We hire out bench-top production equipment to small electronics assemblers, who mostly solder connectors and through-hole parts by hand. We want a three-axis desktop soldering robot for the hire fleet. It will move between customers and be run by people who did not set it up.

1. Supply 300 machines a year at a middle price. The maker builds small automation in its own machine shop. It has no budget for plastic moulds, and its deburring drum takes nothing longer than 300 mm.
2. Travel between tip and work: 300 x 300 mm level and 100 mm vertical, at 500 mm/s level and 200 mm/s vertical.
3. Carry 5 kg of work and fixture, and 2 kg on the vertical axis. Return to a taught point within 0.05 mm.
4. Use a 150 W iron that can be set from upright to 35 degrees. A joint standing 3 mm too high must not damage board or iron.
5. Feed flux-cored wire of 0.5 to 1.0 mm without flux spitting onto the board. Reels have a 20 mm bore, are 50 to 60 mm wide and up to 80 mm across.
6. Clean the tip between joints without the operator. Waste must come out without tools. Customers have air at 4 bar in 6 mm tube.
7. Fit a bench space 750 mm wide, with everything that moves or hangs on the machine, 650 mm deep without cords, and 800 mm high under a shelf. Two people must be able to carry it: 50 kg at most.
8. Run from a 230 V socket at no more than 350 W, wired to IEC 60204-1. A stop button must halt all motion, and nothing may drop when power fails.
9. The iron and its moving lead wear out first. Our fitter must be able to change both at the customer's bench in 15 minutes with hand tools.

# The design

## Load cases

I take 3 m/s² on every axis; the level ones then reach 500 mm/s in 42 mm (0.5² / (2 x 3)).

- **Table:** about 1.2 kg of table, saddle and blocks, plus 5 kg. 6.2 kg x 3 = 19 N.
- **Head:** about 5.9 kg with slide and iron, plus 2 kg of load and 0.5 kg of solder. 8.4 kg x 3 = 25 N.
- **Slide:** about 1.1 kg plus 2 kg, so 30 N that would fall without power.
- **Crash:** the tip is driven into the work with all the force the Z motor has, plus the slide's unbalanced weight.

## What moves, and what drives it

| Choice | Taken | Rejected | Why it loses |
|---|---|---|---|
| Layout | Table moves in Y; head moves in X on a fixed bridge | Bridge moves over fixed work | Beam, drive and loaded head exceed 11 kg and need two matched drives 440 mm apart; the loaded table is 6.2 kg on one |
| | | Jointed arm | From a shoulder 150 mm behind the field the far corner is about 470 mm out; 0.05 mm there is 22 arc seconds, which means costly reducers and encoders |
| Drive | Belt, 60 mm a turn | Screw, 10 mm lead | 500 mm/s needs 3000 rpm from a stepper; the belt needs 500 |
| Frame | Aluminium extrusions | Welded steel | Rail seats must be machined after welding, and steel weighs 2.9 times as much at equal walls |
| Tip cleaning | Air jet into a box | Wet sponge | Someone must keep it wet |

## Frame

The side profiles have ledges for floor and deck, T-slots and screw ports, all in the section. The columns bolt to the outside of the base, which leaves 440 mm between them for the table and an overhanging fixture. Two 5 mm dowels place each column, and four M6 bolts hold it.

The beam is 94 mm high. Its 5 mm web alone (I = 5 x 94³ / 12) sags 0.006 mm under 80 N at mid-span. Its twist under the head, which hangs in front, is still to be worked out. The 8 mm table spans 128 mm between its walls and sags under 0.01 mm with 50 N in the middle.

## One belt axis, used three times

Each axis has a NEMA 23 stepper, a 20-tooth pulley of 3 mm pitch, a 15 mm belt and 12 mm profile rail. Y and X have two rails and four blocks; Z has one rail and two blocks. All motors are turned down by 30 % from their full current, to suit a 120 W supply. At the pulley's 9.55 mm radius:

- **Y and X:** 0.49 N m at speed gives 51 N, against 19 and 25 N plus friction.
- **Z:** 0.6 N m gives 62 N. The worst need is at the top, where the balance spring pulls only about 6 N: 30 - 6 + 9 for acceleration = 33 N.
- **Z brake:** 1 N m holds 105 N against 30 N, and closes without current.
- **Crash:** 0.84 N m gives 88 N, and unbalanced weight adds 30 - 6 = 24 N at the top. The iron mount must stand 112 N, which has yet to be worked out for float lug, arc and shaft clamp.

Rubber buffers end each travel: 8 mm past the programmed range on Y and X, 3 mm below and 6 mm above on Z.

## Getting the iron out of a closed head

The Z rail stays under the cover. Below, only a 12 mm ground shaft comes out, through a ball bush in the sole, so flux fumes meet one round hole instead of a long slot.

The price is bending. At the bottom about 120 mm of shaft is free. A 20 N load 65 mm ahead of it tilts its end 0.0007 rad (1300 N mm x 120 / EI) and moves the tip about 0.15 mm. That offset is steady, so taught points include it; the swing after a fast move is not, so its settling time must be measured.

Below the shaft, a slotted arc sets the iron from 0 to 39 degrees. The iron rides on a small rail with 4 mm of sprung float, at about 3 to 5 N from the spring.

## Wire without spitting

A toothed blade pierces the wire against a grooved wheel, so the flux can vent before it reaches the tip. The feeder sits on the head, which keeps its tube to the needle short. Its drive gives 0.28 N m at a 10 mm radius, or 28 N, and 52 mm/s at 300 degrees a second. The reel spindle stands 47 mm above the feeder's cover, enough for an 80 mm reel. Two loose cones centre the reel.

## Pieces and processes

At 300 a year extrusion dies pay and moulds do not.

| Pieces | Material | Process, and what it asks |
|---|---|---|
| Front, sides, columns, beam, Y bed, X cover | 6063-T6 | Six extrusion dies; left and right share one; rail seats milled in one set-up |
| Saddles, slide, head plate, arm, arc, holders | 6061-T6 | Milled, cross holes in jigs |
| Floor, table | 6061-T6 | Laser-cut plate, drilled |
| Head cover, lid, chain shelf | 5052-H32, 1.5 and 3 mm | Laser-cut and bent |
| Deck | Stainless 304, 4 mm | Laser-cut; dowel seats milled |
| Motor plates, belt jaws, strap | S235, zinc-plated | Laser-cut |
| Iron handle, sleeve, nut | Stainless 303 | Turned; conducts little heat |
| Feed gears and wheels | Brass C360 | Turned; gears hobbed |
| Reel cones | Acetal | Turned, so no mould |

On pieces too long for the 300 mm drum, the cut edges that a hand meets are broken on the mill or by hand.

Bought: motors, drivers, rails, belts, bush, 24 V supply, iron heater with its temperature controller, valve, switches and drag chain.

## Cables and air

The harness rises inside the left column, runs through the beam and a drag chain of 41 mm radius, and enters the head from behind. The iron's lead is a separate loop with an M8 plug at each end. Air goes through a valve in the base to the cleaner.

One contact of the stop button drops the relay that feeds all four motor drivers; the other cuts the brake's output. Floor, sides, front, rear panel, beam and deck each have an earth lead.

## Assembly and service

Base and electrics come first. The Y module is built on its deck, plugged in and lowered onto dowels. Columns, beam with its covers and the finished Z unit follow, then lid, drag chain, head cover, feeder, iron and temperature controller. In the Z unit the ball bush is screwed down after the shaft is clamped, where the shaft has set it.

To change the iron's lead, the fitter takes out six screws, draws the head cover forward as far as the feed motor's lead allows, unplugs both ends and draws the lead out of the cover's rubber grommet. Its 14 mm bore passes the 8.5 mm plug beside the motor's 5 mm lead; a 12 mm bore would be 1.5 mm short. The iron, once cool, comes out with the holder cap's two screws, and the needle arm moves to the new one. The dross tray pulls out against a magnet.

## Check against the brief

1. **Volume and moulds:** met, no moulds. **Price:** not costed.
2. **Travel:** met at the axes, 300 x 300 x 100, but missed in usable width: the cleaner's box stands 47 mm above the table in the left 41 mm of X, which leaves 259 mm for the work. At 35 degrees the iron also leans over the box, whose wall ends 36 mm above the lowest tip: its 15.5 mm nut keeps the tip 36 x tan 35° + 7.75 / cos 35° = 35 mm away, while tilting shifts the tip's travel 20 mm to the right. Bridge, base and X travel must grow by 41 + 35 - 20 = 56 mm, or 60 with a gap; the width becomes 660 + 60 = 720 mm, and the mass rises. **Speed:** met on force, with the margins above.
3. **Loads:** met for 5 kg (19 of 51 N) and 2 kg (33 of 62 N), before friction. **Repeatability of 0.05 mm:** to be tested. There are no encoders, so a lost step goes unseen until the next homing; the machine must home before each board. A full step is 60 / 200 = 0.3 mm, so the microsteps' error under friction must be worked out.
4. **150 W and tilt:** met, 39 degrees. The pivot is 35 mm above the tip, so a 35 degree setting shifts the tip 20 mm and points must be taught again. **High joint:** to be tested. The 4 mm of float gives 3.3 mm of height at 35 degrees, which leaves 0.3 mm for pressing on a normal joint, but the tip then slides about 2 mm sideways on a joint 3 mm too high. If either does harm, the float must lengthen or move above the arc, to run upright.
5. **Reels:** met, with 40 of 47 mm in height and 60 + 2 x 7 = 74 of 87 mm on the spindle. **Spitting:** to be tested from 0.5 to 1.0 mm. **Wire:** to be tested at 0.5 mm, which the blade enters by its full 0.3 mm only if the gears' play lets the wheels close up by 0.15 mm.
6. **Cleaning:** tool-free tray met; jet to be tested at 4 bar.
7. **Size:** met. Width is 660 mm from controller to feeder at full right travel, or 720 once widened, depth 576, height 723, against 750, 650 and 800. **Mass:** 42 kg by estimate, to be weighed. **Carrying:** open. Grips, and locks for the unbraked table and head, must be added.
8. **Power:** not shown yet. With the 120 W supply the machine draws (150 + 120) / 0.78 = 346 W if supply and temperature controller reach 78 % efficiency, which must be measured at the socket; a 200 W supply and the iron would reach 350 W before losses. At the motors' full 6 A, motors, brake, fan, valve and relay could take 6.57 A x 24 V = 158 W. Turned down by 30 %, they take (4.2 + 0.57) x 24 = 114 W in all; that leaves 51 N on Y and X and 62 N on Z, against 25 and 33 N plus friction. **Stop:** missed. It cuts the supply to all four motor drivers, but the level axes then coast to rest. A safety relay with delayed contacts must let the board brake them first, which takes 0.5 / 3 = 0.17 s. **Drop:** met by the brake, 105 N against 30 N. **IEC 60204-1:** missed, and otherwise to be tested. The stop leaves the heater on. It must also cut the temperature controller's mains through a contactor; the iron then reheats after each stop. Still to be worked out are the safety relay's delay, the places and wiring of relay and contactor, and coils that, together with the control board's logic and sensors, need no more than the 5 W the supply has left.
9. **Fifteen-minute change:** to be tested.

Three more weak spots remain. At its lower buffer the tip just reaches the bare table; the buffer's squeeze must stay within the 4 mm float. The axes have covers and wipers but no seals, so flux dust will need cleaning out between hires, which the buyer has yet to accept. Nothing keeps hands off the moving head and the 380 °C tip; a guard must be designed.

The model that follows has neither the greater width nor the stop's new parts, and its 24 V supply still has the case and screw holes of a 200 W unit. Next come four jobs, and all of them hold up its release:

1. Choose, place and wire the stop's new parts, and time the halt.
2. Measure the draw at the socket.
3. Redraw the wider machine, with grips, locks and guard and its floor drilled for the 120 W supply, and weigh and cost it.
4. Run the tests and sums left open above.

design.py (build123d, millimetres) builds the pieces and their assembly, and ends with product, the parts list, where each made piece names the folder of its shop programs. Its other words: bodies: what moves as one, the first standing still; joins: how the copies of a body hold; joints: a tree, each at 0 in the pose drawn; holds_by: the pair that keeps a setting, or hand, or load; stops: copies that meet at the end of a range; couples: gears, screws, belts and cables; springs: their two ends; cables: drawn only; order: each copy with the way it comes from, and how far; show: about six seconds of the product at work; comes_out: pulls right out; slings: cloth or cord fast to two bodies; carries: the load of its use; yearly: how many are made in a year; spec: the ratings, loads, sizes and flows of such a product; drives: what moves each axis; tools: tool points with their payload. Part 1 of 5:

FILE: design.py
"""Three-axis desktop soldering robot: 300 x 300 x 100 mm, belt-driven steppers, 150 W iron, perforating wire feeder."""

from math import acos, atan2, cos, degrees, hypot, pi, radians, sin, tan

from build123d import *


RIGHT, LEFT, BACK, FRONT, UP, DOWN = (1, 0, 0), (-1, 0, 0), (0, 1, 0), (0, -1, 0), (0, 0, 1), (0, 0, -1)
BOTH = (-1, 1)

# Metric screws: pitch, clearance hole, socket head and hexagon key
FINE = {10: 0.75}
PITCH = {3: 0.5, 4: 0.7, 5: 0.8, 6: 1, 8: 1.25, **FINE}
CLEAR = {3: 3.4, 4: 4.5, 5: 5.5, 6: 6.6}
HEAD_D = {3: 5.5, 4: 7, 5: 8.5, 6: 10}
KEY = {3: 2.5, 4: 3, 5: 4, 6: 5}
LEAD_IN, PRESS, BEARING_PRESS, THIN, SLIT, WASHER_T = 0.4, 0.03, 0.015, 1, 1, 0.8
EDGE_BREAK = 0.2  # brushed onto the cut edges of pieces that are too long for the tumbler
DOWEL_D, DOWEL_L, DOWEL_IN, DOWEL_X = 3, 8, 4, 33.5
DOWEL_PLAY, DOWEL_SLIDE = 0.02, 1  # across and along the slot for the second dowel of a pair

# Base
BASE_W, BASE_H, FOOT_H = 440, 112, 20
DECK_Z = FOOT_H + BASE_H
NOSE_BACK, BASE_END = 32, 518
SIDE_L, SIDE_MID = BASE_END - NOSE_BACK, (BASE_END + NOSE_BACK) / 2
SIDE_W, SIDE_WALL = 25, 3.5
SLOT_Z, TOP_SLOT = (24, 99), 16
SLOT_MOUTH, SLOT_LIP, SLOT_W, SLOT_DEEP = 6.5, 2, 11, 7.6
SIDE_PORTS = [(-19.5, 8), (-19.5, 90)]
FLOOR_T, DECK_T, LEDGE_W, LEDGE_T = 10, 4, 17, 6
FLOOR_Z = FOOT_H + FLOOR_T
INNER_X = BASE_W / 2 - SIDE_W
PANEL_W = 2 * INNER_X - 0.4
LEDGE_X, LEDGE_Y = INNER_X - LEDGE_W / 2, (80, SIDE_MID, 470)
NOSE_LEDGE = [(s * 100, NOSE_BACK + LEDGE_W / 2) for s in BOTH]
PANEL_SCREWS = [(s * LEDGE_X, y) for s in BOTH for y in LEDGE_Y] + NOSE_LEDGE
DECK_SCREWS = [(s * LEDGE_X, y) for s in BOTH for y in (80, 345, 470)] + NOSE_LEDGE  # clear of the cleaner's shoe
DECK_DOWELS, DECK_BOND = [(-LEDGE_X, y) for y in (215, 320)], (30, 370)
FEET = [(s * 165, y) for y in (50, 490) for s in BOTH]
FOOT_D = 38
NOSE_OUT, NOSE_WALL, COVE_Z, SLOPE, SLOPE_TOP = 24, 3, (44, 63), 35, 17
NOSE_PORTS = [(6, 6), (-18, 74), (26, 106)]
CAP_T, REAR_T = 1, 2
BUTTON_X, STOP_X, BUTTON_DOWN = (-55, -11, 33, 77, 162), 120, 24
BUTTON_D, STOP_D = 19, 22
ROCKER_X, ROCKER_Z, ROCKER_HOLE = (49, 126), 25, (28, 22)
ROCKER_TABS, TAB_SIZE, TAB_Z, ROCKER_PLUG_L = (12, 11), (0.8, 6.3), (-28, -20), 22
NOTCH_L, NOTCH_H, NOTCH_Z = 26, 10, 12  # in the lower ledge, 9 clear of the rockers' live tabs
PENDANT_X, PENDANT_Z, JACK_PITCH, JACK_L, SOCKET_HOLE, SOCKET_T = -129, 23, 25, 6, (20, 11.4), 1  # DE-9
CORNER_R, CORNER_IN = 2.2, 1.5

# Bridge
COLUMN_W, COLUMN_D, COLUMN_Y, COLUMN_TOP = 25, 96, 410, 568
COLUMN_H, COLUMN_MID, COLUMN_BACK = COLUMN_TOP - FOOT_H, COLUMN_Y + COLUMN_D / 2, COLUMN_Y + COLUMN_D
COLUMN_IN, COLUMN_OUT, COLUMN_WEB = 5, 3, 21
COLUMN_BOLT, COLUMN_CAP_T = 32.5, 1.5
COLUMN_DOWEL_D, COLUMN_DOWEL_Z = 5, sum(SLOT_Z) / 2
BEAM_Z, BEAM_H, BEAM_WALL, BEAM_LIP = 520, 94, 4, 18
BEAM_PORTS = [(s * 43, z) for s in BOTH for z in (14, -8, -58)]
X_COVER_L, X_COVER_H, COVER_T = 482, 78, 3
X_COVER_SCREWS = [(s * 236, k * 15) for s in BOTH for k in BOTH]
HARNESS_Y, HARNESS_Z, HARNESS_D = 462, 81, 24
HARNESS_EXIT = (-205, 479)
DECK_WAY_D, BEAM_WAY_D = 14, 20

# Belt axis, alike for Y, X and Z; x runs along the travel and z rises from the web
WEB, PAD, PAD_Y, RAIL_Y = 5, 6, (18, 37), 25
RAIL_W, RAIL_H, RAIL_SEAT, RAIL_PITCH, RAIL_L, Z_RAIL_L = 12, 8, 3.5, 25, 430, 230  # MGN12
BLOCK_W, BLOCK_L, BLOCK_H, BLOCK_HOLES, BLOCK_THREAD, BLOCK_X = 27, 45.4, 13, 20, 3.5, 33  # MGN12H
SADDLE_Z, SADDLE_T, SADDLE_L = PAD + BLOCK_H, 8, 100
SADDLE_TOP = SADDLE_Z + SADDLE_T
SADDLE_SEAT, COVER_Z = SADDLE_TOP - 3, SADDLE_TOP + 1
WALL_T, WALL_H, WALL_TOP, WALL_SCREW = 8, 26, SADDLE_TOP + 6, 33
Y_SADDLE_W, X_SADDLE_W = 120, 96
SADDLE_ENDS, Z_SLIDE_ENDS, Z_SLIDE_Y = (-SADDLE_L / 2, SADDLE_L / 2), (-SADDLE_L / 2, SADDLE_L / 2 + 4), 22
MOTOR_W, MOTOR_L, MOTOR_HOLES, MOTOR_PILOT, MOTOR_FLANGE, MOTOR_SHAFT = 56.4, 54, 47.14, 38.1, 5, 8  # NEMA 23
BRAKE_D, BRAKE_L = 42, 30
MOUNT_T, MOUNT_L, MOUNT_W, MOUNT_SLIDE = 5, 57, 76, 8
MOUNT_SCREWS = [(i * 18, k * 32.5) for i in BOTH for k in BOTH]
MOTOR_FACE = -WEB - MOUNT_T
TEETH, BELT_PITCH, BELT_W, BELT_T, BELT_Z = 20, 3, 15, 1.2, 1.5  # HTD 3M
PULLEY_R, FLANGE_D, FLANGE_T, PULLEY_SCREW_Z = 9.17, 21, 0.8, -2.8
FLANGE_Z = (BELT_Z - 1, BELT_Z + BELT_W + 1)
BELT_WAY = (FLANGE_Z[0] + FLANGE_T, FLANGE_Z[1] - FLANGE_T)
IDLER_BEARING, IDLER_GAP, SPACER_D = (5, 13, 4), 3.5, 7.5  # 695
TRAVEL, Z_TRAVEL = 300, 100
MOTOR_AT, IDLER_AT, Z_MOTOR_AT, Z_IDLER_AT = 188, -208, -111, 90
FLAG_X, FLAG_Y, FLAG_W, FLAG_H = (-32, -9.6), (1.5, 9), 10, 13
SENSOR_AT, Z_SENSOR_AT = (FLAG_X[0] - travel / 2 - 1 for travel in (TRAVEL, Z_TRAVEL))  # the flag cuts the beam 1 past the end of the travel
SENSOR_SCREWS, SENSOR_FOOT = [(6, -4), (6, 4)], 9
SENSOR_LEAD, SENSOR_WAY_D, SENSOR_BORE, SENSOR_RIM = 15.5, 11, 8, 0.8
LEAD_BEND, LEAD_Z = 9, 3.6
LEAD_RISE = SENSOR_FOOT + LEAD_BEND
CLAMP_L, CLAMP_Y, CLAMP_Z, CLAMP_FOOT, CLAMP_LAND, TOOTH_D = 18, (-6, 2.5), (2, 26.5), 7, 18, 1.8
CLAMP_GROOVES, GROOVE_D, GROOVE_END = [(k - 2.5) * BELT_PITCH for k in range(6)], 2, BELT_Z + BELT_W + 0.3
JAW_Y, JAW_T, JAW_SCREWS, CLAMP_WINDOW = PULLEY_R + BELT_T, 4, [(-4.5, 22), (4.5, 22)], ((-11, 11), (1.7, 17.5))
CLAMP_SCREWS, FLAG_SCREWS = [(-4.5, -2.5), (4.5, -2.5)], [(-19, -5), (-13, -5)]
BUFFER_D, BUFFER_L, BUFFER_STUD = 8, 12, 6
OVERRUN, Z_OVERRUN = 8, (-3, 6)  # past the working travel, until the saddles' buffers meet cover bars, columns, sole and Z stop
Z_STOP_AT, Z_STOP_T, Z_STOP_Y = -(Z_TRAVEL + SADDLE_L) / 2 - BUFFER_L - Z_OVERRUN[1], 10, (-45, -20)
Z_STOP_SCREWS = [(Z_STOP_AT - Z_STOP_T / 2, y) for y in (-40, -25)]

# Y module and table
Y_MID, BED_L, BED_W, END_T = 261, 456, 115, 3
BED_PORTS = [(s * 43, 4) for s in BOTH]
BED_SCREWS = [(x, s * 50.5) for x in (-190, 0, 140) for s in BOTH]
BED_DOWELS = [(s * 130, 0) for s in BOTH]
BAR_T, BAR_H, BAR_END_SCREW, BAR_TOP_SCREW = 8, 10, 53.5, 30
TABLE_W, TABLE_D, TABLE_T, TABLE_Y = 190, 150, 8, 130
TABLE_SCREW, TABLE_GRID, TABLE_HOLES = 25, 20, 6

# Head
HEAD_X, HEAD_W, HEAD_FRONT, HEAD_Z, HEAD_TOP = -68, 105, 265, 453, 721
HEAD_BACK, HEAD_STEP_Z, HEAD_R, SKIN = 471.5, 582, 12, 1.5
X_WEB_Y = COLUMN_Y + COVER_Z
PLATE_T, PLATE_BACK, PLATE_W, SOLE_T = WEB + PAD, X_WEB_Y - WALL_TOP, HEAD_W - 2 * SKIN, 6
PLATE_MID = PLATE_BACK - PLATE_T / 2
HEAD_SCREW, COVER_SCREW_Z = 42, (463, 579, 677)
SOLE_SCREW, LID_SCREW, PILLAR_X, PILLAR_Z = 30, 35, (-104, -28), 634
Z_BELT_X, Z_MID, SLIDE_Z = -56, 578, 588
SHAFT_X, SHAFT_Y, SHAFT_D, SHAFT_Z = -86, 293, 12, 387
Z_RAIL_Y = SHAFT_X - Z_BELT_X
SLIDE_FACE = PLATE_BACK - WEB - SADDLE_TOP
ARM_W, ARM_H, ARM_NOSE, ARM_PINCH = 24, 30, -19, -13
ARM_SCREWS, ARM_DOWELS = [(s * 9, s * 6) for s in BOTH], [(s * 10, -s * 8) for s in BOTH]
JOURNAL_D, FLAT_R, FLAT_L = 10, 4, 5
BUSH_D, BUSH_L, BUSH_FLANGE, BUSH_HOLES = 21, 30, (42, 27, 6), 32  # LMH12UU
SPRING_X, SPRING_Y, SPRING_TOP, SPRING_LOW, SPRING_D = -46, 363, 711, 44, 14
ANCHOR_D, ANCHOR_STUD, RELIEF, HOOK_W = 7, 7, 1.5, 2
HEAD_WAY, GROMMET_AT, GROMMET_D = (-106, 647), (335, 679), 18  # its bore passes the iron's plug beside the feed motor's lead
HEAD_SOCKET, SOCKET_D, SOCKET_THREAD, SOCKET_TAIL, SOCKET_RIM, CORD_PLUG_L = (-109, 665), 10, 6, 14, 3, 22  # M8 circular connector
LID_GROMMET_Z, LID_GROMMET_D = 661, 20
CHAIN_Y, CHAIN_W, CHAIN_H, CHAIN_R, CHAIN_PITCH = 489.5, 29, 17, 41, 21
CHAIN_START, CHAIN_TURN, CHAIN_END = -178, 79, -76
CHAIN_Z = BEAM_Z + BEAM_H / 2
SHELF_Z, SHELF_T = CHAIN_Z + 2 * CHAIN_R, 3

# Feeder and reel holder
FEED_PLATE_X, FEED_PLATE_Z, FEED_PLATE_Y, FEED_PLATE_T = (-15, 88), (465, 665), 360, 5
BRACKET_T, BRACKET_Z, BRACKET_SCREW_X, BRACKET_SCREW_Z = 18, (468, 572), -7, (473, 566)
BRACKET_SIDE_Z = (490, 550)
BOX_X, BOX_Z, BOX_Y, BOX_T = (-2, 70), (511, 604), 304, 1
FRAME_X, FRAME_T, FRAME_STEP, END_WALL_T = 61, 12, 6, 6
WALLS_X, FRAME_SCREW_Z, BOX_SCREW_Z = (BOX_X[0] + END_WALL_T / 2, FRAME_X + FRAME_STEP), (521, 594), 560
WIRE_X, WIRE_Y, WHEEL_Z, GUIDE_Z = 80, 326, 548, (578, 595)
MODULE, WHEEL_TEETH, PINION_TEETH, GEAR_W, BACKLASH = 0.8, 25, 17, 4, 0.08
WHEEL_R = MODULE * WHEEL_TEETH / 2
PINION_UP = MODULE * (WHEEL_TEETH + PINION_TEETH) / 2
SMALL_W, SMALL_L, SMALL_HOLES, SMALL_PILOT, SMALL_SHAFT = 42, 40, 31, 22, 5  # NEMA 17
FEED_MOTOR_TURN = 8  # keeps its screws clear of the wire guides
HUB_D, DISC_D, DISC_T, BLADE_T, GEAR_Z = 8, 19.4, 2, 0.5, 0.1
SHOULDER_D, STACK_Z, STACK_T, HUB_TOP = 14, GEAR_W + 0.8, 2 * DISC_T + BLADE_T, 13.8
HUB_PITCH, PINION_HUB, PINION_SCREW_Z, BLADE_POINTS, BLADE_ROOT, BLADE_EDGE = 0.75, (11, 8), -4.5, 24, 9, 0.15
POINT_ANGLES = (0.75, 3.5)  # half a point, at its tip and its root
PIVOT_D, PIVOT_Z, GRIP_Z, GRIP_SEAT, STEP_X, WIRE_GROOVE = 4, -15, -32, -4, -2.5, 0.9
LEVER_W, LEVER_TAIL, LEVER_T = 10, -10, FRAME_STEP - 0.1
THUMB_X, THUMB_Z, THUMB_T, COVER_NOTCH, TOP_SCREW_Y = (LEVER_TAIL, -2), (-45, -36), 12, (4, 9), 314
OUTLET_Z, OUTLET_H, OUTLET_W, OUTLET_TOP, OUTLET_FOOT, OUTLET_PINCH = -27, 16, 14, 25, 8, 20
OUTLET_SCREWS, WIRE_UP = [(11, OUTLET_Z), (19, OUTLET_Z)], WIRE_X - FRAME_X - FRAME_T
OUTLET_D, NOZZLE_L, NOZZLE_BORE, NOZZLE_Z = 8, 70, 5, WHEEL_Z - 11
TUBE_D, TUBE_GRIP, FERRULE_D, FERRULE_L = 3, 12, 5, 12
PULL_X, PULL_Z, PULL_L, PULL_W, PULL_H, PULL_SCREWS = 45, 522, 22, 10, 10, (-3, 5)
REEL_X, REEL_Z, SPINDLE_D, SPINDLE_L, CONE_D, CONE_L, COLLAR_L = 58, 651, 10, 87, 53, 30, 26
SPINDLE_THREAD, SPINDLE_CENTRE, COLLAR_D, COLLAR_SCREW, GUIDE_D, GUIDE_PEG = 13, (4.2, 4), 16, 4, 8, 4

# Iron; heights are above the point of the tip
TIP_X, TIP_Y, TIP_Z = -94, 228, 241
ARC_Z, ARC_R, ARC_W, ARC_T, ARC_Y, ARC_SPAN = 35, 100, 22, 8, 30, (-51, 12)
ARC_LAND, ARC_CLAMP, ARC_NUT_W, ARC_NUT_T, ARC_NUT_END, TILT = 3, 7, 7.8, 4, 9.5, 39
ARC_HOLE_OFF, ARC_FIX, ARC_SPARE = 7.6, (-4, 8), (-47, -37)
HANGER_T, HANGER_X, HANGER_Z, HANGER_SCREWS = 8, (-14, 22), (109, 158), (-7, 13)
COLLET_H, COLLET_X, COLLET_BACK, COLLET_PINCH = 12, (-22, 19), 13, 13
CARRIER_T, CARRIER_W, CARRIER_Z, CARRIER_LUG = 5, 38, (82, 108, 156), 6
CARRIER_Y = ARC_Y - CARRIER_T
MINI_RAIL_Z, MINI_RAIL_L, MINI_PITCH, MINI_H, MINI_BLOCK_Z = 112, 60, 20, 10, 105  # MGN9H
MINI_RAIL_SIZE, MINI_SEAT, MINI_HOLES, MINI_THREAD = (9, 6.5), 3, (16, 15), 3
MINI_SCREWS = [(i * MINI_HOLES[1] / 2, MINI_BLOCK_Z + k * MINI_HOLES[0] / 2) for i in BOTH for k in BOTH]
MINI_RAIL_SCREWS = [(k * MINI_PITCH, 0) for k in (-1, 0, 1)]
HOLDER_Y, HOLDER_Z, HOLDER_W, HOLDER_SCREW, FLOAT = CARRIER_Y - MINI_H, (117, 125), 31, 12, 4
HOLDER_FACE, HOLDER_BACK_W, CAP_FRONT, STUD_IN = HOLDER_Y - 5.5, 22, -11, 4
KNOB_AT, KNOB_D, KNOB_L, KNOB_THREAD, STUD_L, LUG_Z, M3_NUT = (-6, 11), 7, 21, 9, 45, CARRIER_Z[2] - CARRIER_LUG, (5.5, 2.4)
HANDLE_D, HANDLE_Z, NECK_D, NECK_Z, NECK_PITCH = 15, (46.5, 164), 12, 76, 1
HEATER_BORE, CORD_BORE, BORE_STEP, RIM_D, RIM_Z, NOSE_BORE = 7.2, 5.5, 114.5, 10.6, 44, 5
HEATER_TOP, CORD_D, DIMPLE = 72, 5, (3.1, 1.8)
SOCKET_SEAT = (HANDLE_Z[1] - SOCKET_TAIL - 2, HANDLE_Z[1] - SOCKET_THREAD - 1.5)  # floor and end of thread
SEAM_Z, SEAM_W, SEAM_D, NECK_SCREW_Z = 91, 0.6, 14.4, 80
NUT_D, NUT_BORE, NUT_THREAD_Z = 15.5, 9.2, 48
SLEEVE_D, SLEEVE_Z, TIP_D, TIP_L, SHOULDER_Z, NUT_Z = 9, (8, 45), 7, 30, 11, (42, 57)
NEEDLE_ARM_Z, NEEDLE_ARM_T, ROD_X, ROD_D, ROD_Z = 61.5, 9, 31, 3, (49, 104)
SWIVEL_AT, SWIVEL_D, NEEDLE_ANGLE, LINK_T = [(ROD_X, 53), (26.5, 35)], 7, 36, 2
NEEDLE_ARM_X, NEEDLE_ARM_W, NEEDLE_ARM_SCREWS, SWIVEL_BACK = (-17, ROD_X + 10), 10, (-13, ROD_X + 6), 7
NEEDLE_D, NEEDLE_Z, NEEDLE_SEAT, WIRE_BORE, STEM_Z, STEM_D, FERRULE_Z = 2.08, (-33, -10), -9, 1.5, (-22, -8, 8.5), 6, 5
LINK_L = hypot(SWIVEL_AT[0][0] - SWIVEL_AT[1][0], SWIVEL_AT[0][1] - SWIVEL_AT[1][1])

# Tip cleaner
CLEANER_X, CLEANER_Y, CLEANER_W, CLEANER_L, CLEANER_H, CLEANER_T = -161, 188, 52, 140, 88, 2
SHOE_X, SHOE_Y, SHOE_T, SHOE_SLOTS, SHOE_TRAVEL = (-228, -120), (183, 332), 5, (233, 282), 12
CLEANER_IN, FRONT_T, FRONT_H, BACK_T, TRAY_H, TRAY_OUT, LID_L = CLEANER_W - 2 * CLEANER_T, 12, 64, 8, 20, 12, 70
FRONT_SCREW_Z, BACK_SCREW_Z, FRONT_FIX = (28, 46), (36, 75), (0, 16)
AIR_AT, POST_Y, POST_D, POST_Z, POST_FOOT = (-11, 16), -6, 5, (50, 107), 8
FOOT_W, FOOT_T, FOOT_FRONT, LID_SCREW_X = 23, 10, 2 * POST_Y - 1, 12
JET_X, JET_Z, JET_W, JET_H, JET_D, JET_L, JET_BORE = 11, 96, 12, 16, 4, 18, 2
THROTTLE_SEAT, THROTTLE_NOSE, THROTTLE_WAIST, THROTTLE_LIFT = -10, -12.3, (-10.5, -5.5), 2.5
MAGNET_AT, MAGNET = (5, 15), (6, 3)
JET_BALL, JET_DIP, JET_SWING = 5, 30, 14
JET_WAY = (-sin(radians(JET_SWING)) * cos(radians(JET_DIP)), cos(radians(JET_SWING)) * cos(radians(JET_DIP)), -sin(radians(JET_DIP)))

# Temperature controller
CONTROLLER_W, CONTROLLER_Z, CONTROLLER_Y = 90, (176, 370), 370
CONTROLLER_X = -BASE_W / 2 - COLUMN_W - 0.5 - CONTROLLER_W / 2
CONTROLLER_H, CONTROLLER_L = CONTROLLER_Z[1] - CONTROLLER_Z[0], COLUMN_BACK - CONTROLLER_Y
DISPLAY, DISPLAY_Z, KEY_Z, KEY_PITCH, CORD_Z = (44, 19), 51, 22, 15, 75
STRAP_Z, STRAP_T, STRAP_X = (240, 320), 3, (-232.5, -260, -320)

# Electrics and air in the base
SUPPLY_AT, SUPPLY_HOLES = (112, 270), (50, 150)
DRIVER_AT, DRIVER_HOLES = [(-20, 380), (-125, 380), (-125, 250), (-20, 250)], 112
BOARD_AT, BOARD_L, BOARD_W, BOARD_T, BOARD_R, BOARD_UP = (-70, 125), 160, 100, 1.6, 2, 8
BOARD_HOLES = [(i * (BOARD_L / 2 - 5), k * (BOARD_W / 2 - 5)) for i in (-1, 0, 1) for k in BOTH]
PLUGS = {  # middle of each socket on the board
    "Y driver": (56, 42), "X driver": (-56, 42), "Z driver": (-32, 42), "feed driver": (32, 42), "valve": (-9, 42), "fan": (9, 42),
    "Y home": (-70, 22), "X home": (-70, 6), "Z home": (-70, -10), "supply": (70, 20), "relay": (70, 2), "brake": (70, -18),
    "pendant": (-56, -42), "buttons": (-20, -42), "feeder switch": (22, -42), "stop": (48, -42)}
RELAY_AT, STRIP_AT, EARTH_AT, VALVE_AT = (70, 105), (120, 440), (165, 410), (-130, 470)
SIDE_BOND_Y, FRONT_BOND, BEAM_BOND, REAR_BOND_X, KEY_HOLE = 395, (160, NOSE_BACK + LEDGE_W / 2), (-110, -8), 113, 7.5
TOOTHED_T, LUG_T = 0.5, 1
RELAY_HOLES, STRIP_HOLES, VALVE_HOLES = 44, 76, 18
EARTH_BAR_AT, EARTH_BAR_HOLES, EARTH_BAR_H, EARTH_WAYS, EARTH_PITCH = (120, 465), 84, 12, 10, 7
FAN_X, FAN_HOLES, INLET_X, INLET_HOLES, REAR_Z = 65, 50, 145, 36, 58
GLAND_X, FILTER_X, FILTER_HOLES, VENT_X = -160, -75, 30, -8
LOOP_Y, LOOP_Z = 365, (118, 80)  # the Y motor's lead


# Features

def seats(points, way):
    """A place at each point, with its z along way."""
    return [Location(Plane(p, z_dir=way)) for p in points]


def at_z(points, z):
    return [(x, y, z) for x, y in points]


def block(x, y, z, mode=Mode.ADD):
    """A box between the given limits."""
    with Locations((min(x), min(y), min(z))):
        Box(abs(x[1] - x[0]), abs(y[1] - y[0]), abs(z[1] - z[0]), align=Align.MIN, mode=mode)


def patch(x, y, mode=Mode.ADD):
    """A rectangle between the given limits."""
    with Locations((min(x), min(y))):
        Rectangle(abs(x[1] - x[0]), abs(y[1] - y[0]), align=Align.MIN, mode=mode)


def span(size, middle=0):
    return middle - size / 2, middle + size / 2


def boss(points, way, d, height):
    with Locations(*seats(points, way)):
        Cylinder(d / 2, height, align=(Align.CENTER, Align.CENTER, Align.MIN))


def drill(points, way, d, depth):
    """Holes into a face that looks along way."""
    with Locations(*seats(points, way)):
        Cylinder(d / 2, depth, align=(Align.CENTER, Align.CENTER, Align.MAX), mode=Mode.SUBTRACT)


def tap(points, way, m, depth):
    """Blind threads, drilled three pitches deeper."""
    drill(points, way, m, depth)
    drill(points, way, m - PITCH[m], depth + 3 * PITCH[m])


def funnel(points, way, d, mouth):
    """A 90 degree cone from mouth down to the hole's d."""
    with Locations(*seats(points, way)):
        Cone(d / 2, mouth / 2, (mouth - d) / 2, align=(Align.CENTER, Align.CENTER, Align.MAX), mode=Mode.SUBTRACT)


def countersink(points, way, m, depth):
    """For ISO 10642 screws."""
    drill(points, way, CLEAR[m], depth)
    funnel(points, way, CLEAR[m], 2.24 * m)


def counterbore(points, way, m, depth):
    """For ISO 4762 screws."""
    drill(points, way, CLEAR[m], depth)
    drill(points, way, HEAD_D[m] + 0.5, m)


def seat_bore(point, way, d, depth):
    """A reamed hole with a lead-in."""
    drill([point], way, d, depth)
    funnel([point], way, d, d + 2 * LEAD_IN)


def dowel_seats(points, way, d, depth):
    """A reamed hole for the first dowel of a pair; the second lies in a slot that points at the first, and takes up the scatter of their distance."""
    first, second = map(Vector, points)
    seat_bore(first, way, d, depth)
    for width, deep, taper in ((d + DOWEL_PLAY, depth, 0), (d + DOWEL_PLAY + 2 * LEAD_IN, LEAD_IN, 45)):
        with BuildSketch(Plane(second, x_dir=second - first, z_dir=-Vector(way))) as slot:
            SlotCenterToCenter(DOWEL_SLIDE, width)
        extrude(slot.sketch, deep, taper=taper, mode=Mode.SUBTRACT)


def turned(*profile, mode=Mode.ADD):
    """Revolves (radius, z) corners about Z."""
    with BuildSketch(Plane.XZ) as half:
        Polygon(*profile, align=None)
    revolve(half.sketch, Axis.Z, mode=mode)


def prism(sides, flats, z, mode=Mode.ADD):
    with BuildSketch(Plane.XY.offset(z[0])) as outline:
        RegularPolygon(flats / 2, sides, major_radius=False)
    extrude(outline.sketch, z[1] - z[0], mode=mode)


def flange(edge, out, length, height, t, r):
    """A leg bent up by 90 degrees from a sheet on z = 0; edge is the middle of the line where the flat ends."""
    with BuildSketch(Plane(edge, x_dir=out, z_dir=Vector(out).cross(Vector(UP)))) as leg:
        with Locations((0, r + t)):
            Circle(r + t)
            Circle(r, mode=Mode.SUBTRACT)
        patch((0, r + t), (0, r + t), Mode.INTERSECT)
        patch((r, r + t), (r + t, height))
    extrude(leg.sketch, length / 2, both=True)


def polar(r, angle):
    """A point at an angle from upright, toward +x."""
    return r * sin(radians(angle)), r * cos(radians(angle))


def sector(r, width, angles, mode=Mode.ADD):
    """A curved band about the sketch's origin, between two angles from upright."""
    with BuildSketch() as band:
        Circle(r + width / 2)
        Circle(r - width / 2, mode=Mode.SUBTRACT)
        Polygon((0, 0), polar(3 * r, angles[1]), polar(3 * r, angles[0]), align=None, mode=Mode.INTERSECT)
    add(band.sketch, mode=mode)


def gear_outline(teeth):
    """Involute spur teeth of 20 degrees, one of them on +x."""
    pitch_r, pressure = MODULE * teeth / 2, radians(20)
    base, root, top = pitch_r * cos(pressure), pitch_r - 1.25 * MODULE, pitch_r + MODULE
    roll = lambda r: tan(acos(base / r)) - acos(base / r)
    half = lambda r: degrees((pi * MODULE / 2 - BACKLASH) / (2 * pitch_r) + roll(pitch_r) - roll(max(r, base)))
    radii = [base + (top - base) * k / 4 for k in range(5)]
    with BuildSketch() as outline:
        with BuildLine():
            for k in range(teeth):
                mid = 90 + 360 * k / teeth
                for s in BOTH:
                    Line(polar(root, mid + s * half(base)), polar(base, mid + s * half(base)))
                    Spline([polar(r, mid + s * half(r)) for r in radii])
                RadiusArc(polar(top, mid - half(top)), polar(top, mid + half(top)), top)
                RadiusArc(polar(root, mid + half(base)), polar(root, mid + 360 / teeth - half(base)), root)
        make_face()
    return outline.sketch


def grid(dx, dy, at=(0, 0)):
    """The corners of a rectangle; a side of 0 gives two points."""
    return sorted({(at[0] + i * dx / 2, at[1] + k * dy / 2) for i in BOTH for k in BOTH})


def shifted(points, dx, dy=0):
    return [(x + dx, y + dy) for x, y in points]


def rail_screws(length, lines):
    """Every second hole of the rails on these lines."""
    last = int(length / 2 // RAIL_PITCH)
    return [(k * RAIL_PITCH, y) for y in lines for k in range(-last, last + 1, 2)]


def block_screws(lines):
    return [p for y in lines for s in BOTH for p in grid(BLOCK_HOLES, BLOCK_HOLES, (s * BLOCK_X, y))]


def on_slope(x):
    """A point of the button row, in the front profile."""
    return x, SLOPE_TOP - BUTTON_DOWN * cos(radians(SLOPE)), BASE_H - BUTTON_DOWN * sin(radians(SLOPE))


SLOPE_OUT = (0, -sin(radians(SLOPE)), cos(radians(SLOPE)))
TWO_RAILS = (-RAIL_Y, RAIL_Y)
FEED_MOTOR_SCREWS = shifted([polar(hypot(SMALL_HOLES, SMALL_HOLES) / 2, a - FEED_MOTOR_TURN) for a in (-45, 45, 135)], WHEEL_R, PINION_UP)
ARC_FIXINGS = [polar(ARC_R + s * ARC_HOLE_OFF, a) for a in ARC_FIX for s in BOTH]
ARC_CLAMPS = [polar(ARC_R, s * ARC_CLAMP) for s in BOTH]
DRIVER_SCREWS = [p for at in DRIVER_AT for p in grid(0, DRIVER_HOLES, at)]
UNIT_SCREWS = grid(RELAY_HOLES, 0, RELAY_AT) + grid(STRIP_HOLES, 0, STRIP_AT) + grid(EARTH_BAR_HOLES, 0, EARTH_BAR_AT)
REAR_SCREWS = [(s * (BASE_W / 2 + x), z) for s in BOTH for x, z in SIDE_PORTS]
COLUMN_BOLTS = [(s * COLUMN_BOLT, z) for s in BOTH for z in SLOT_Z]
COLUMN_DOWELS = [(s * COLUMN_BOLT, COLUMN_DOWEL_Z) for s in BOTH]
COLUMN_PORTS = [(COLUMN_W / 2, s * COLUMN_WEB) for s in BOTH]
BEAM_SCREWS = [(X_WEB_Y - z - COLUMN_MID, BEAM_Z + y - FOOT_H) for y, z in BEAM_PORTS]
CHAIN_FIXED, CHAIN_MOVING = grid(7, 0, (CHAIN_START - 9, CHAIN_Y)), grid(7, 0, (CHAIN_END - 9, CHAIN_Y))


# Base

def bond_holes(at):
    """An earth screw's thread in the lower ledge, and a way for its key through the upper one"""
    drill([(*at, FLOOR_T)], DOWN, 4, LEDGE_T)
    drill([(*at, BASE_H - DECK_T)], UP, KEY_HOLE, LEDGE_T)


def nose_outline():
    """The outside of the front profile: upright face, cove, nose and button slope."""
    nose_top = BASE_H - (SLOPE_TOP + NOSE_OUT) * tan(radians(SLOPE))
    corners = [((0, COVE_Z[0]), 14), ((-NOSE_OUT, COVE_Z[1]), 8), ((-NOSE_OUT, nose_top), 9), ((SLOPE_TOP, BASE_H), 8), ((0, 0), 1)]
    with BuildSketch() as outline:
        Polygon((0, 0), (NOSE_BACK, 0), (NOSE_BACK, BASE_H), *(p for p, _ in corners[3::-1]), align=None)
        for p, r in corners:
            fillet(outline.vertices().sort_by_distance(p)[0], r)
    return outline.sketch


def nose_section():
    ledges = [(FLOOR_T, FLOOR_T + LEDGE_T), (BASE_H - DECK_T - LEDGE_T, BASE_H - DECK_T)]
    with BuildSketch() as section:
        add(nose_outline())
        offset(amount=-NOSE_WALL, mode=Mode.SUBTRACT)
        patch((NOSE_BACK - NOSE_WALL, NOSE_BACK), (ledges[0][1], ledges[1][0]), Mode.SUBTRACT)
        for z in ledges:
            patch((NOSE_BACK - NOSE_WALL, NOSE_BACK + LEDGE_W), z)
        # Open screw ports for the end caps
        for port, opening in zip(NOSE_PORTS, (45, -10, 225)):
            with Locations(Location(port, opening)):
                Circle(4.5)
                Circle((3 - PITCH[3]) / 2, mode=Mode.SUBTRACT)
                Rectangle(5, 1.3, align=(Align.MIN, Align.CENTER), mode=Mode.SUBTRACT)
    return section.sketch


def make_front_profile():
    with BuildPart() as part:
        extrude(Plane.YZ * nose_section(), BASE_W / 2, both=True)
        for s in BOTH:
            block((s * (INNER_X - LEDGE_W - 1), s * BASE_W / 2), (NOSE_BACK, NOSE_BACK + LEDGE_W), (0, BASE_H), Mode.SUBTRACT)
            drill([(s * BASE_W / 2, y, z) for y, z in NOSE_PORTS], (s, 0, 0), 3, 8)
        drill(at_z(NOSE_LEDGE, FLOOR_T), DOWN, 5, LEDGE_T)
        drill(at_z(NOSE_LEDGE, BASE_H - DECK_T), UP, 4, LEDGE_T)
        bond_holes(FRONT_BOND)
        with BuildSketch(Plane.XZ.offset(NOSE_WALL - NOSE_BACK)):
            with Locations(*[(x, NOTCH_Z) for x in ROCKER_X]):
                SlotCenterToCenter(NOTCH_L, NOTCH_H)
        extrude(amount=-NOSE_WALL - LEDGE_W, mode=Mode.SUBTRACT)
        drill([on_slope(x) for x in BUTTON_X], SLOPE_OUT, BUTTON_D + 0.2, NOSE_WALL + 1)
        drill([on_slope(STOP_X)], SLOPE_OUT, STOP_D + 0.3, NOSE_WALL + 1)
        with BuildSketch(Plane.XZ):
            with Locations(*[(x, ROCKER_Z) for x in ROCKER_X]):
                Rectangle(*ROCKER_HOLE)
                # The cutter runs out into the corners, under the rocker's rim
                with GridLocations(*[size - 2 * CORNER_IN for size in ROCKER_HOLE], 2, 2):
                    Circle(CORNER_R)
            with Locations((PENDANT_X, PENDANT_Z)):
                RectangleRounded(*SOCKET_HOLE, CORNER_R)
        extrude(amount=-NOSE_WALL, mode=Mode.SUBTRACT)
        drill([(PENDANT_X + s * JACK_PITCH / 2, 0, PENDANT_Z) for s in BOTH], FRONT, 3.2, NOSE_WALL)
    return part.part


def make_end_cap():
    with BuildPart() as part:
        extrude(nose_outline(), CAP_T)
        drill(at_z(NOSE_PORTS, CAP_T), UP, CLEAR[3], CAP_T)
    return part.part


def side_section():
    """Two T-slots outside and one on top, for M6 slot nuts; ledges inside for floor and deck."""
    slots = [Location((0, z), 180) for z in SLOT_Z] + [Location((-TOP_SLOT, BASE_H), -90)]
    start = (Align.MIN, Align.CENTER)
    with BuildSketch() as section:
        patch((-SIDE_W, 0), (0, BASE_H))
        patch((SIDE_WALL - SIDE_W, -SIDE_WALL), (SIDE_WALL, BASE_H - SLOT_DEEP - 3), Mode.SUBTRACT)
        with Locations(*slots):
            Rectangle(SLOT_DEEP + 3, SLOT_W + 6, align=start)
            Rectangle(SLOT_LIP, SLOT_MOUTH, align=start, mode=Mode.SUBTRACT)
            with Locations((SLOT_LIP, 0)):
                Rectangle(SLOT_DEEP - SLOT_LIP, SLOT_W, align=start, mode=Mode.SUBTRACT)
        with Locations(*SIDE_PORTS):
            Circle(5)
            Circle((4 - PITCH[4]) / 2, mode=Mode.SUBTRACT)
        for z in (FLOOR_T, BASE_H - DECK_T - LEDGE_T):
            patch((-SIDE_W - LEDGE_W, -SIDE_W), (z, z + LEDGE_T))
        with Locations((0.6, sum(SLOT_Z) / 2)):
            with GridLocations(0, 9, 1, 6):
                Circle(1, mode=Mode.SUBTRACT)
    return section.sketch


def make_right_side():
    ledge = lambda points, z: [(x - BASE_W / 2, y - SIDE_MID, z) for x, y in points if x == LEDGE_X]
    with BuildPart() as part:
        extrude(Plane.XZ * side_section(), SIDE_L / 2, both=True)
        drill(ledge(PANEL_SCREWS, FLOOR_T), DOWN, 5, LEDGE_T)
        drill(ledge(DECK_SCREWS, BASE_H - DECK_T), UP, 4, LEDGE_T)
        bond_holes((LEDGE_X - BASE_W / 2, SIDE_BOND_Y - SIDE_MID))
        drill([(x, SIDE_L / 2, z) for x, z in SIDE_PORTS], BACK, 4, 10)
        for y, z in COLUMN_DOWELS:
            seat_bore((0, COLUMN_MID + y - SIDE_MID, z), RIGHT, COLUMN_DOWEL_D, SIDE_WALL)
    return part.part


def make_left_side():
    with BuildPart() as part:
        mirror(make_right_side(), Plane.YZ)
        drill([(0, HARNESS_Y - SIDE_MID, HARNESS_Z - FOOT_H)], LEFT, HARNESS_D, SIDE_W)
        for x, y in DECK_DOWELS:
            seat_bore((x + BASE_W / 2, y - SIDE_MID, BASE_H - DECK_T), UP, DOWEL_D, LEDGE_T)
    return part.part


def make_floor():
    """Carries the feet and the electrics"""
    place = lambda points, z: at_z(shifted(points, 0, -SIDE_MID), z)
    with BuildPart() as part:
        block(span(PANEL_W), span(SIDE_L), (0, FLOOR_T))
        countersink(place(PANEL_SCREWS, 0), DOWN, 5, FLOOR_T)
        drill(place(grid(*SUPPLY_HOLES, SUPPLY_AT), 0), DOWN, CLEAR[4], FLOOR_T)
        drill(place(FEET, 0), DOWN, 8, FLOOR_T)
        drill(place(DRIVER_SCREWS + UNIT_SCREWS + [EARTH_AT], 0), DOWN, 4, FLOOR_T)
        drill(place(shifted(BOARD_HOLES, *BOARD_AT) + grid(0, VALVE_HOLES, VALVE_AT), 0), DOWN, 3, FLOOR_T)
    return part.part


def make_deck():
    from_bed = lambda points: [(-y, Y_MID + x - SIDE_MID) for x, y in points]
    with BuildPart() as part:
        with BuildSketch():
            Rectangle(PANEL_W, SIDE_L)
            # Ways for the Y motor, the idler's pin, the sensor lead and the cleaner's air
            with Locations(*from_bed([(MOTOR_AT, 0)])):
                RectangleRounded(MOUNT_W + 4, MOUNT_L + 9, 3, mode=Mode.SUBTRACT)
            with Locations(*from_bed([(IDLER_AT, 0)])):
                Circle(4, mode=Mode.SUBTRACT)
            with Locations(*from_bed([(SENSOR_AT + SENSOR_LEAD, 0)])):
                Circle(DECK_WAY_D / 2, mode=Mode.SUBTRACT)
            with Locations((CLEANER_X + AIR_AT[0] + SHOE_TRAVEL / 2, CLEANER_Y + FRONT_T / 2 - SIDE_MID)):
                SlotCenterToCenter(SHOE_TRAVEL, DECK_WAY_D, mode=Mode.SUBTRACT)
        extrude(amount=DECK_T)
        countersink(at_z(shifted(DECK_SCREWS, 0, -SIDE_MID), DECK_T), UP, 4, DECK_T)
        drill(at_z(from_bed(BED_SCREWS) + shifted([DECK_BOND], 0, -SIDE_MID), DECK_T), UP, 4, DECK_T)
        for pair in (from_bed(BED_DOWELS), shifted(DECK_DOWELS, 0, -SIDE_MID)):
            dowel_seats(at_z(pair, DECK_T), UP, DOWEL_D, DECK_T)
    return part.part


def make_rear_panel():
    """Mains inlet, fan, vents, air and the controller's cord"""
    with BuildPart() as part:
        with BuildSketch():
            RectangleRounded(BASE_W, BASE_H, 1, align=(Align.CENTER, Align.MIN))
            with Locations((INLET_X, REAR_Z)):
                RectangleRounded(28, 34, 2, mode=Mode.SUBTRACT)
            with Locations((FAN_X, REAR_Z)):
                with GridLocations(0, 7, 1, 7):
                    SlotOverall(40, 4, mode=Mode.SUBTRACT)
            with Locations((VENT_X, REAR_Z)):
                with GridLocations(0, 7, 1, 9):
                    SlotOverall(60, 4, mode=Mode.SUBTRACT)
            with Locations((GLAND_X, REAR_Z), (FILTER_X, REAR_Z)):
                Circle(6.1, mode=Mode.SUBTRACT)
        extrude(amount=REAR_T)
        drill(at_z(REAR_SCREWS + grid(FAN_HOLES, FAN_HOLES, (FAN_X, REAR_Z)) + grid(FILTER_HOLES, 0, (FILTER_X, REAR_Z)), REAR_T), UP, CLEAR[4], REAR_T)
        drill(at_z(grid(INLET_HOLES, 0, (INLET_X, REAR_Z)), REAR_T), UP, CLEAR[3], REAR_T)
        drill([(REAR_BOND_X, REAR_Z, REAR_T)], UP, CLEAR[4], REAR_T)
    return part.part


def make_control_board():
    with BuildPart() as part:
        with BuildSketch():
            RectangleRounded(BOARD_L, BOARD_W, BOARD_R)
        extrude(amount=BOARD_T)
        drill(at_z(BOARD_HOLES, BOARD_T), UP, 3.2, BOARD_T)
    return part.part


# Bridge

def column_section():
    with BuildSketch() as section:
        RectangleRounded(COLUMN_W, COLUMN_D, 1, align=(Align.MIN, Align.CENTER))
        patch((COLUMN_IN, COLUMN_W - COLUMN_OUT), span(COLUMN_D - 2 * COLUMN_IN), Mode.SUBTRACT)
        for _, y in COLUMN_PORTS:
            patch((COLUMN_IN, COLUMN_W - COLUMN_OUT), span(COLUMN_OUT, y))
        with Locations(*COLUMN_PORTS):
            Circle(4.2)
            Circle((4 - PITCH[4]) / 2, mode=Mode.SUBTRACT)
        with Locations(*[(COLUMN_W + 0.8, y) for _, y in COLUMN_PORTS]):
            Circle(1.8, mode=Mode.SUBTRACT)
    return section.sketch


def make_right_column():
    """It hangs on two dowels in the base. Bolts and screws bear on the inner wall and go in through the outer one."""
    cover_screws = [(x - BASE_W / 2, BEAM_Z + z - FOOT_H) for x, z in X_COVER_SCREWS if x > 0]
    with BuildPart() as part:
        extrude(column_section(), COLUMN_H)
        foot = part.faces().sort_by(Axis.Z)[0]
        chamfer([edge for wire in foot.wires() if wire.length > COLUMN_W for edge in wire.edges()], EDGE_BREAK)
        for points, m in ((COLUMN_BOLTS, 6), (BEAM_SCREWS, 4)):
            drill([(COLUMN_W, y, z) for y, z in points], RIGHT, HEAD_D[m] + 0.6, COLUMN_OUT)
            drill([(COLUMN_IN, y, z) for y, z in points], RIGHT, CLEAR[m], COLUMN_IN)
        for s in BOTH:
            drill([(x, s * COLUMN_D / 2, z) for x, z in cover_screws], (0, s, 0), 4, COLUMN_IN)
        drill(at_z(COLUMN_PORTS, COLUMN_H), UP, 4, 9)
        dowel_seats([(0, y, z) for y, z in COLUMN_DOWELS], LEFT, COLUMN_DOWEL_D, COLUMN_IN)
    return part.part


def make_left_column():
    """The harness rises inside it, and the temperature controller hangs on its back."""
    with BuildPart() as part:
        mirror(make_right_column(), Plane.YZ)
        drill([(0, HARNESS_Y - COLUMN_MID, z - FOOT_H) for z in (HARNESS_Z, BEAM_Z)], RIGHT, HARNESS_D, COLUMN_IN)
        drill([(STRAP_X[0] + BASE_W / 2, COLUMN_D / 2, z - FOOT_H) for z in STRAP_Z], BACK, 5, COLUMN_IN)
    return part.part


def make_column_cap():
    with BuildPart() as part:
        with BuildSketch():
            RectangleRounded(COLUMN_W, COLUMN_D, 1, align=(Align.MIN, Align.CENTER))
        extrude(amount=COLUMN_CAP_T)
        drill(at_z(COLUMN_PORTS, COLUMN_CAP_T), UP, CLEAR[4], COLUMN_CAP_T)
    return part.part


def rail_pads(stock):
    """Two pads for the rails; the second has a shoulder to set its rail against. stock is left on the seats for milling."""
    for s in BOTH:
        patch((s * PAD_Y[0], s * PAD_Y[1]), (0, PAD + stock))
    patch((RAIL_Y + RAIL_W / 2 - stock, PAD_Y[1]), (0, PAD + 1))


def belt_drive_holes(rail_length, lines, motor, idler, sensor):
    """Rail, motor, idler and sensor holes in a web."""
    drill(at_z(rail_screws(rail_length, lines), PAD), UP, 3, PAD + WEB)
    drill(at_z(shifted(MOUNT_SCREWS, motor), PAD + 1), UP, 4, PAD + WEB + 1)
    drill(at_z(shifted(SENSOR_SCREWS, sensor), 0), UP, 3, WEB)
    drill([(idler, 0, 0)], UP, 5, WEB)
    drill([(sensor + SENSOR_LEAD, 0, 0)], UP, SENSOR_WAY_D, WEB)
    with BuildSketch() as window:
        with Locations((motor, 0)):
            SlotCenterToCenter(5, FLANGE_D + 3)
    extrude(window.sketch, -WEB, mode=Mode.SUBTRACT)


def beam_section(stock=0):
    """Rails and belt lie in front of the web, motor and harness behind it"""
    with BuildSketch() as section:
        patch(span(BEAM_H), (-WEB, 0))
        for s in BOTH:
            patch((s * BEAM_H / 2, s * (BEAM_H / 2 - BEAM_WALL)), (X_WEB_Y - COLUMN_BACK, BEAM_LIP - 4))
        rail_pads(stock)
        with Locations(*BEAM_PORTS):
            RectangleRounded(8, 8, 1.5)
            Circle((4 - PITCH[4]) / 2, mode=Mode.SUBTRACT)
    return section.sketch


def make_beam():
    with BuildPart() as part:
        extrude(Plane.YZ * beam_section(), BASE_W / 2, both=True)
        belt_drive_holes(RAIL_L, TWO_RAILS, MOTOR_AT, IDLER_AT, SENSOR_AT)
        for s in BOTH:
            drill([(s * BASE_W / 2, y, z) for y, z in BEAM_PORTS], (s, 0, 0), 4, 12)
        drill([(*BEAM_BOND, 0)], UP, 4, WEB)
        drill([(HARNESS_EXIT[0], BEAM_H / 2, X_WEB_Y - HARNESS_EXIT[1])], BACK, BEAM_WAY_D, BEAM_WALL)
        drill([(x, BEAM_H / 2, X_WEB_Y - y) for x, y in CHAIN_FIXED], BACK, 3, BEAM_WALL)
    return part.part


def x_cover_section():
    """Flat in the middle, with a fine groove and a bevelled band along each edge."""
    edge, band = X_COVER_H / 2, X_COVER_H / 2 - 12
    with BuildSketch() as section:
        Polygon((-edge, 0), (edge, 0), (edge, 1.8), (band, COVER_T), (-band, COVER_T), (-edge, 1.8), align=None)
        with Locations(*[(s * band, COVER_T + 0.3) for s in BOTH]):
            Circle(0.7, mode=Mode.SUBTRACT)
    return section.sketch


def make_x_cover():
    with BuildPart() as part:
        extrude(Plane.YZ * x_cover_section(), X_COVER_L / 2, both=True)
        chamfer(part.faces().filter_by(Plane.YZ).edges(), EDGE_BREAK)
        drill(at_z(X_COVER_SCREWS, COVER_T), UP, CLEAR[4], COVER_T)
    return part.part


def make_beam_back():
    """Closes the beam; the iron's cord enters through a gland"""
    with BuildPart() as part:
        with BuildSketch():
            RectangleRounded(X_COVER_L + 6, BEAM_H, 1)
        extrude(amount=REAR_T)
        drill(at_z(X_COVER_SCREWS, REAR_T), UP, CLEAR[4], REAR_T)
        drill([(GLAND_X, 0, REAR_T)], UP, 12.2, REAR_T)
    return part.part


def make_controller_strap():
    """Hangs the temperature controller, which can also stand on the bench, on the back of the left column"""
    middle = sum(STRAP_Z) / 2
    with BuildPart() as part:
        with BuildSketch() as outline:
            patch((STRAP_X[2] - STRAP_X[0] - 10, 10), span(STRAP_Z[1] - STRAP_Z[0] + 20))
            fillet(outline.vertices(), 4)
        extrude(amount=STRAP_T)
        drill([(x - STRAP_X[0], z - middle, STRAP_T) for x in STRAP_X for z in STRAP_Z], UP, CLEAR[5], STRAP_T)
    return part.part


# Belt axes

def make_motor_plate():
    """NEMA 23 face; the slots let the belt pass over the pulley's flange, and then tension it"""
    with BuildPart() as part:
        with BuildSketch():
            RectangleRounded(MOUNT_L, MOUNT_W, 3)
            Circle(MOTOR_PILOT / 2 + 0.15, mode=Mode.SUBTRACT)
            with Locations(*MOUNT_SCREWS):
                SlotCenterToCenter(MOUNT_SLIDE, CLEAR[4], mode=Mode.SUBTRACT)
        extrude(amount=MOUNT_T)
        drill(at_z(grid(MOTOR_HOLES, MOTOR_HOLES), MOUNT_T), UP, 4, MOUNT_T)
    return part.part


def make_idler_pin():
    """Slotted head, bearing journal and M5 end"""
    r, top, end = IDLER_BEARING[0] / 2, 2 * (IDLER_GAP + IDLER_BEARING[2]), -WEB - 1
    with BuildPart() as part:
        turned((0, end), (r - 0.5, end), (r, end + 0.5), (r, top), (SPACER_D / 2, top), (SPACER_D / 2, top + 2.2), (SPACER_D / 2 - 0.3, top + 2.5), (0, top + 2.5))
        block(span(SPACER_D + 1), span(SLIT), (top + 2.5 - SLIT, top + 2.5), Mode.SUBTRACT)
    return part.part


def make_idler_spacer():
    bore, r = IDLER_BEARING[0] / 2 + 0.05, SPACER_D / 2
    with BuildPart() as part:
        turned((bore, 0), (r, 0), (r, IDLER_GAP), (bore, IDLER_GAP))
    return part.part

def make_belt_clamp():
    """Takes six teeth of the belt, in grooves 0.2 shallower than they are; the jaw is screwed home on the land above, and squeezes them in"""
    with BuildPart() as part:
        block(span(CLAMP_L), (CLAMP_Y[1], PULLEY_R), CLAMP_Z)
        block(span(CLAMP_L), (PULLEY_R, JAW_Y), (CLAMP_LAND, CLAMP_Z[1]))
        block(span(CLAMP_L), CLAMP_Y, (CLAMP_FOOT, SADDLE_Z))
        ends = [(x, PULLEY_R, GROOVE_END) for x in CLAMP_GROOVES]
        drill(ends, UP, GROOVE_D, GROOVE_END)
        with Locations(*ends):
            Sphere(GROOVE_D / 2, mode=Mode.SUBTRACT)
        drill([(x, JAW_Y, z) for x, z in JAW_SCREWS], BACK, 3, JAW_Y - CLAMP_Y[1])
        drill(at_z(CLAMP_SCREWS, SADDLE_Z), UP, 3, SADDLE_Z - CLAMP_FOOT)
    return part.part


def make_belt_jaw():
    """Lies on the belt's back"""
    with BuildPart() as part:
        with BuildSketch() as outline:
            patch(span(CLAMP_L), CLAMP_Z)
            fillet(outline.vertices(), 1)
        extrude(amount=JAW_T)
        drill(at_z(JAW_SCREWS, JAW_T), UP, CLEAR[3], JAW_T)
    return part.part


def make_home_flag():
    """Breaks the beam of the home sensor"""
    with BuildPart() as part:
        block(FLAG_X, FLAG_Y, (0, THIN))
        flange((FLAG_X[0] + FLAG_W / 2, FLAG_Y[0], 0), FRONT, FLAG_W, FLAG_H, THIN, THIN)
        drill([(x, -y, THIN) for x, y in FLAG_SCREWS], UP, CLEAR[3], THIN)
    return part.part


def saddle_holes(lines, ends):
    """For blocks, belt clamp, flag and buffers; the clamp's head stands in the window."""
    counterbore(at_z(block_screws(lines) + CLAMP_SCREWS, SADDLE_T), UP, 3, SADDLE_T)
    drill(at_z(FLAG_SCREWS, SADDLE_T), UP, 3, SADDLE_T)
    with BuildSketch() as window:
        patch(*CLAMP_WINDOW)
        fillet(window.vertices(), 2.5)
    extrude(window.sketch, SADDLE_T, mode=Mode.SUBTRACT)
    for x, out in zip(ends, (LEFT, RIGHT)):
        tap([(x, y, SADDLE_T / 2) for y in lines], out, 3, BUFFER_STUD + 1)


def saddle(width):
    """Runs under the axis cover and reaches out past both its edges"""
    with BuildPart() as part:
        block(span(SADDLE_L), span(width), (0, SADDLE_T))
        saddle_holes(TWO_RAILS, SADDLE_ENDS)
        for s in BOTH:
            tap([(k * WALL_SCREW, s * width / 2, SADDLE_T / 2) for k in BOTH], (0, s, 0), 4, 9)
    return part.part


def make_y_saddle():
    return saddle(Y_SADDLE_W)


def make_x_saddle():
    return saddle(X_SADDLE_W)


def make_saddle_wall():
    """Stands on a saddle's edge and carries the table or the head."""
    with BuildPart() as part:
        block(span(SADDLE_L), (0, WALL_T), (-WALL_H, 0))
        countersink([(s * WALL_SCREW, WALL_T, SADDLE_Z + SADDLE_T / 2 - WALL_TOP) for s in BOTH], BACK, 4, WALL_T)
        tap([(s * x, WALL_T / 2, 0) for s in BOTH for x in (TABLE_SCREW, HEAD_SCREW)], UP, 4, 11)
        for s in BOTH:
            seat_bore((s * DOWEL_X, WALL_T / 2, 0), UP, DOWEL_D, DOWEL_IN + 1)
    return part.part


# Y module and table

def bed_section(stock=0):
    with BuildSketch() as section:
        patch(span(BED_W), (-WEB, 0))
        for s in BOTH:
            patch((s * BED_W / 2, s * (BED_W / 2 - 3)), (0, SADDLE_Z - 1.5))
        rail_pads(stock)
        with Locations(*BED_PORTS):
            RectangleRounded(8, 9, 1.5)
            Circle((4 - PITCH[4]) / 2, mode=Mode.SUBTRACT)
        with Locations(*[(s * (BED_W / 2 + 0.4), 2) for s in BOTH]):
            Circle(1, mode=Mode.SUBTRACT)
    return section.sketch


def make_y_bed():
    with BuildPart() as part:
        extrude(Plane.YZ * bed_section(), BED_L / 2, both=True)
        belt_drive_holes(RAIL_L, TWO_RAILS, MOTOR_AT, IDLER_AT, SENSOR_AT)
        drill(at_z(BED_SCREWS, 0), UP, CLEAR[4], WEB)
        for at in at_z(BED_DOWELS, 0):
            seat_bore(at, UP, DOWEL_D, WEB)
        for s in BOTH:
            drill([(s * BED_L / 2, y, z) for y, z in BED_PORTS], (s, 0, 0), 4, 9)
    return part.part


def make_y_end_plate():
    with BuildPart() as part:
        with BuildSketch() as outline:
            patch(span(BED_W), (-WEB, COVER_Z + COVER_T))
            fillet(outline.vertices(), 1.5)
        extrude(amount=END_T)
        drill(at_z(BED_PORTS, END_T), UP, CLEAR[4], END_T)
        drill([(s * BAR_END_SCREW, COVER_Z - BAR_H / 2, END_T) for s in BOTH], UP, CLEAR[3], END_T)
    return part.part


def make_cover_bar():
    """Carries one end of the Y cover"""
    with BuildPart() as part:
        block(span(BED_W), (0, BAR_T), (-BAR_H, 0))
        drill([(s * BAR_END_SCREW, 0, -BAR_H / 2) for s in BOTH], FRONT, 3, BAR_T)
        drill([(s * BAR_TOP_SCREW, BAR_T / 2, 0) for s in BOTH], UP, 3, BAR_H)
    return part.part


def make_y_cover():
    with BuildPart() as part:
        block(span(BED_L), span(BED_W), (0, COVER_T))
        countersink(at_z(grid(BED_L - BAR_T, 2 * BAR_TOP_SCREW), COVER_T), UP, 3, COVER_T)
    return part.part


def make_table():
    with BuildPart() as part:
        with BuildSketch():
            RectangleRounded(TABLE_W, TABLE_D, 3)
        extrude(amount=TABLE_T)
        countersink(at_z(grid(Y_SADDLE_W + WALL_T, 2 * TABLE_SCREW), TABLE_T), UP, 4, TABLE_T)
        with GridLocations(TABLE_GRID, TABLE_GRID, TABLE_HOLES, TABLE_HOLES):
            Hole(2)  # M4, for the fixture
        dowel_seats([(-(Y_SADDLE_W + WALL_T) / 2, s * DOWEL_X, 0) for s in BOTH], DOWN, DOWEL_D, DOWEL_L - DOWEL_IN + 1)
    return part.part


# Head; the plate and the slide lie as the Z axis does, with x downward

def on_plate(x, z):
    return Z_MID - z, x - Z_BELT_X
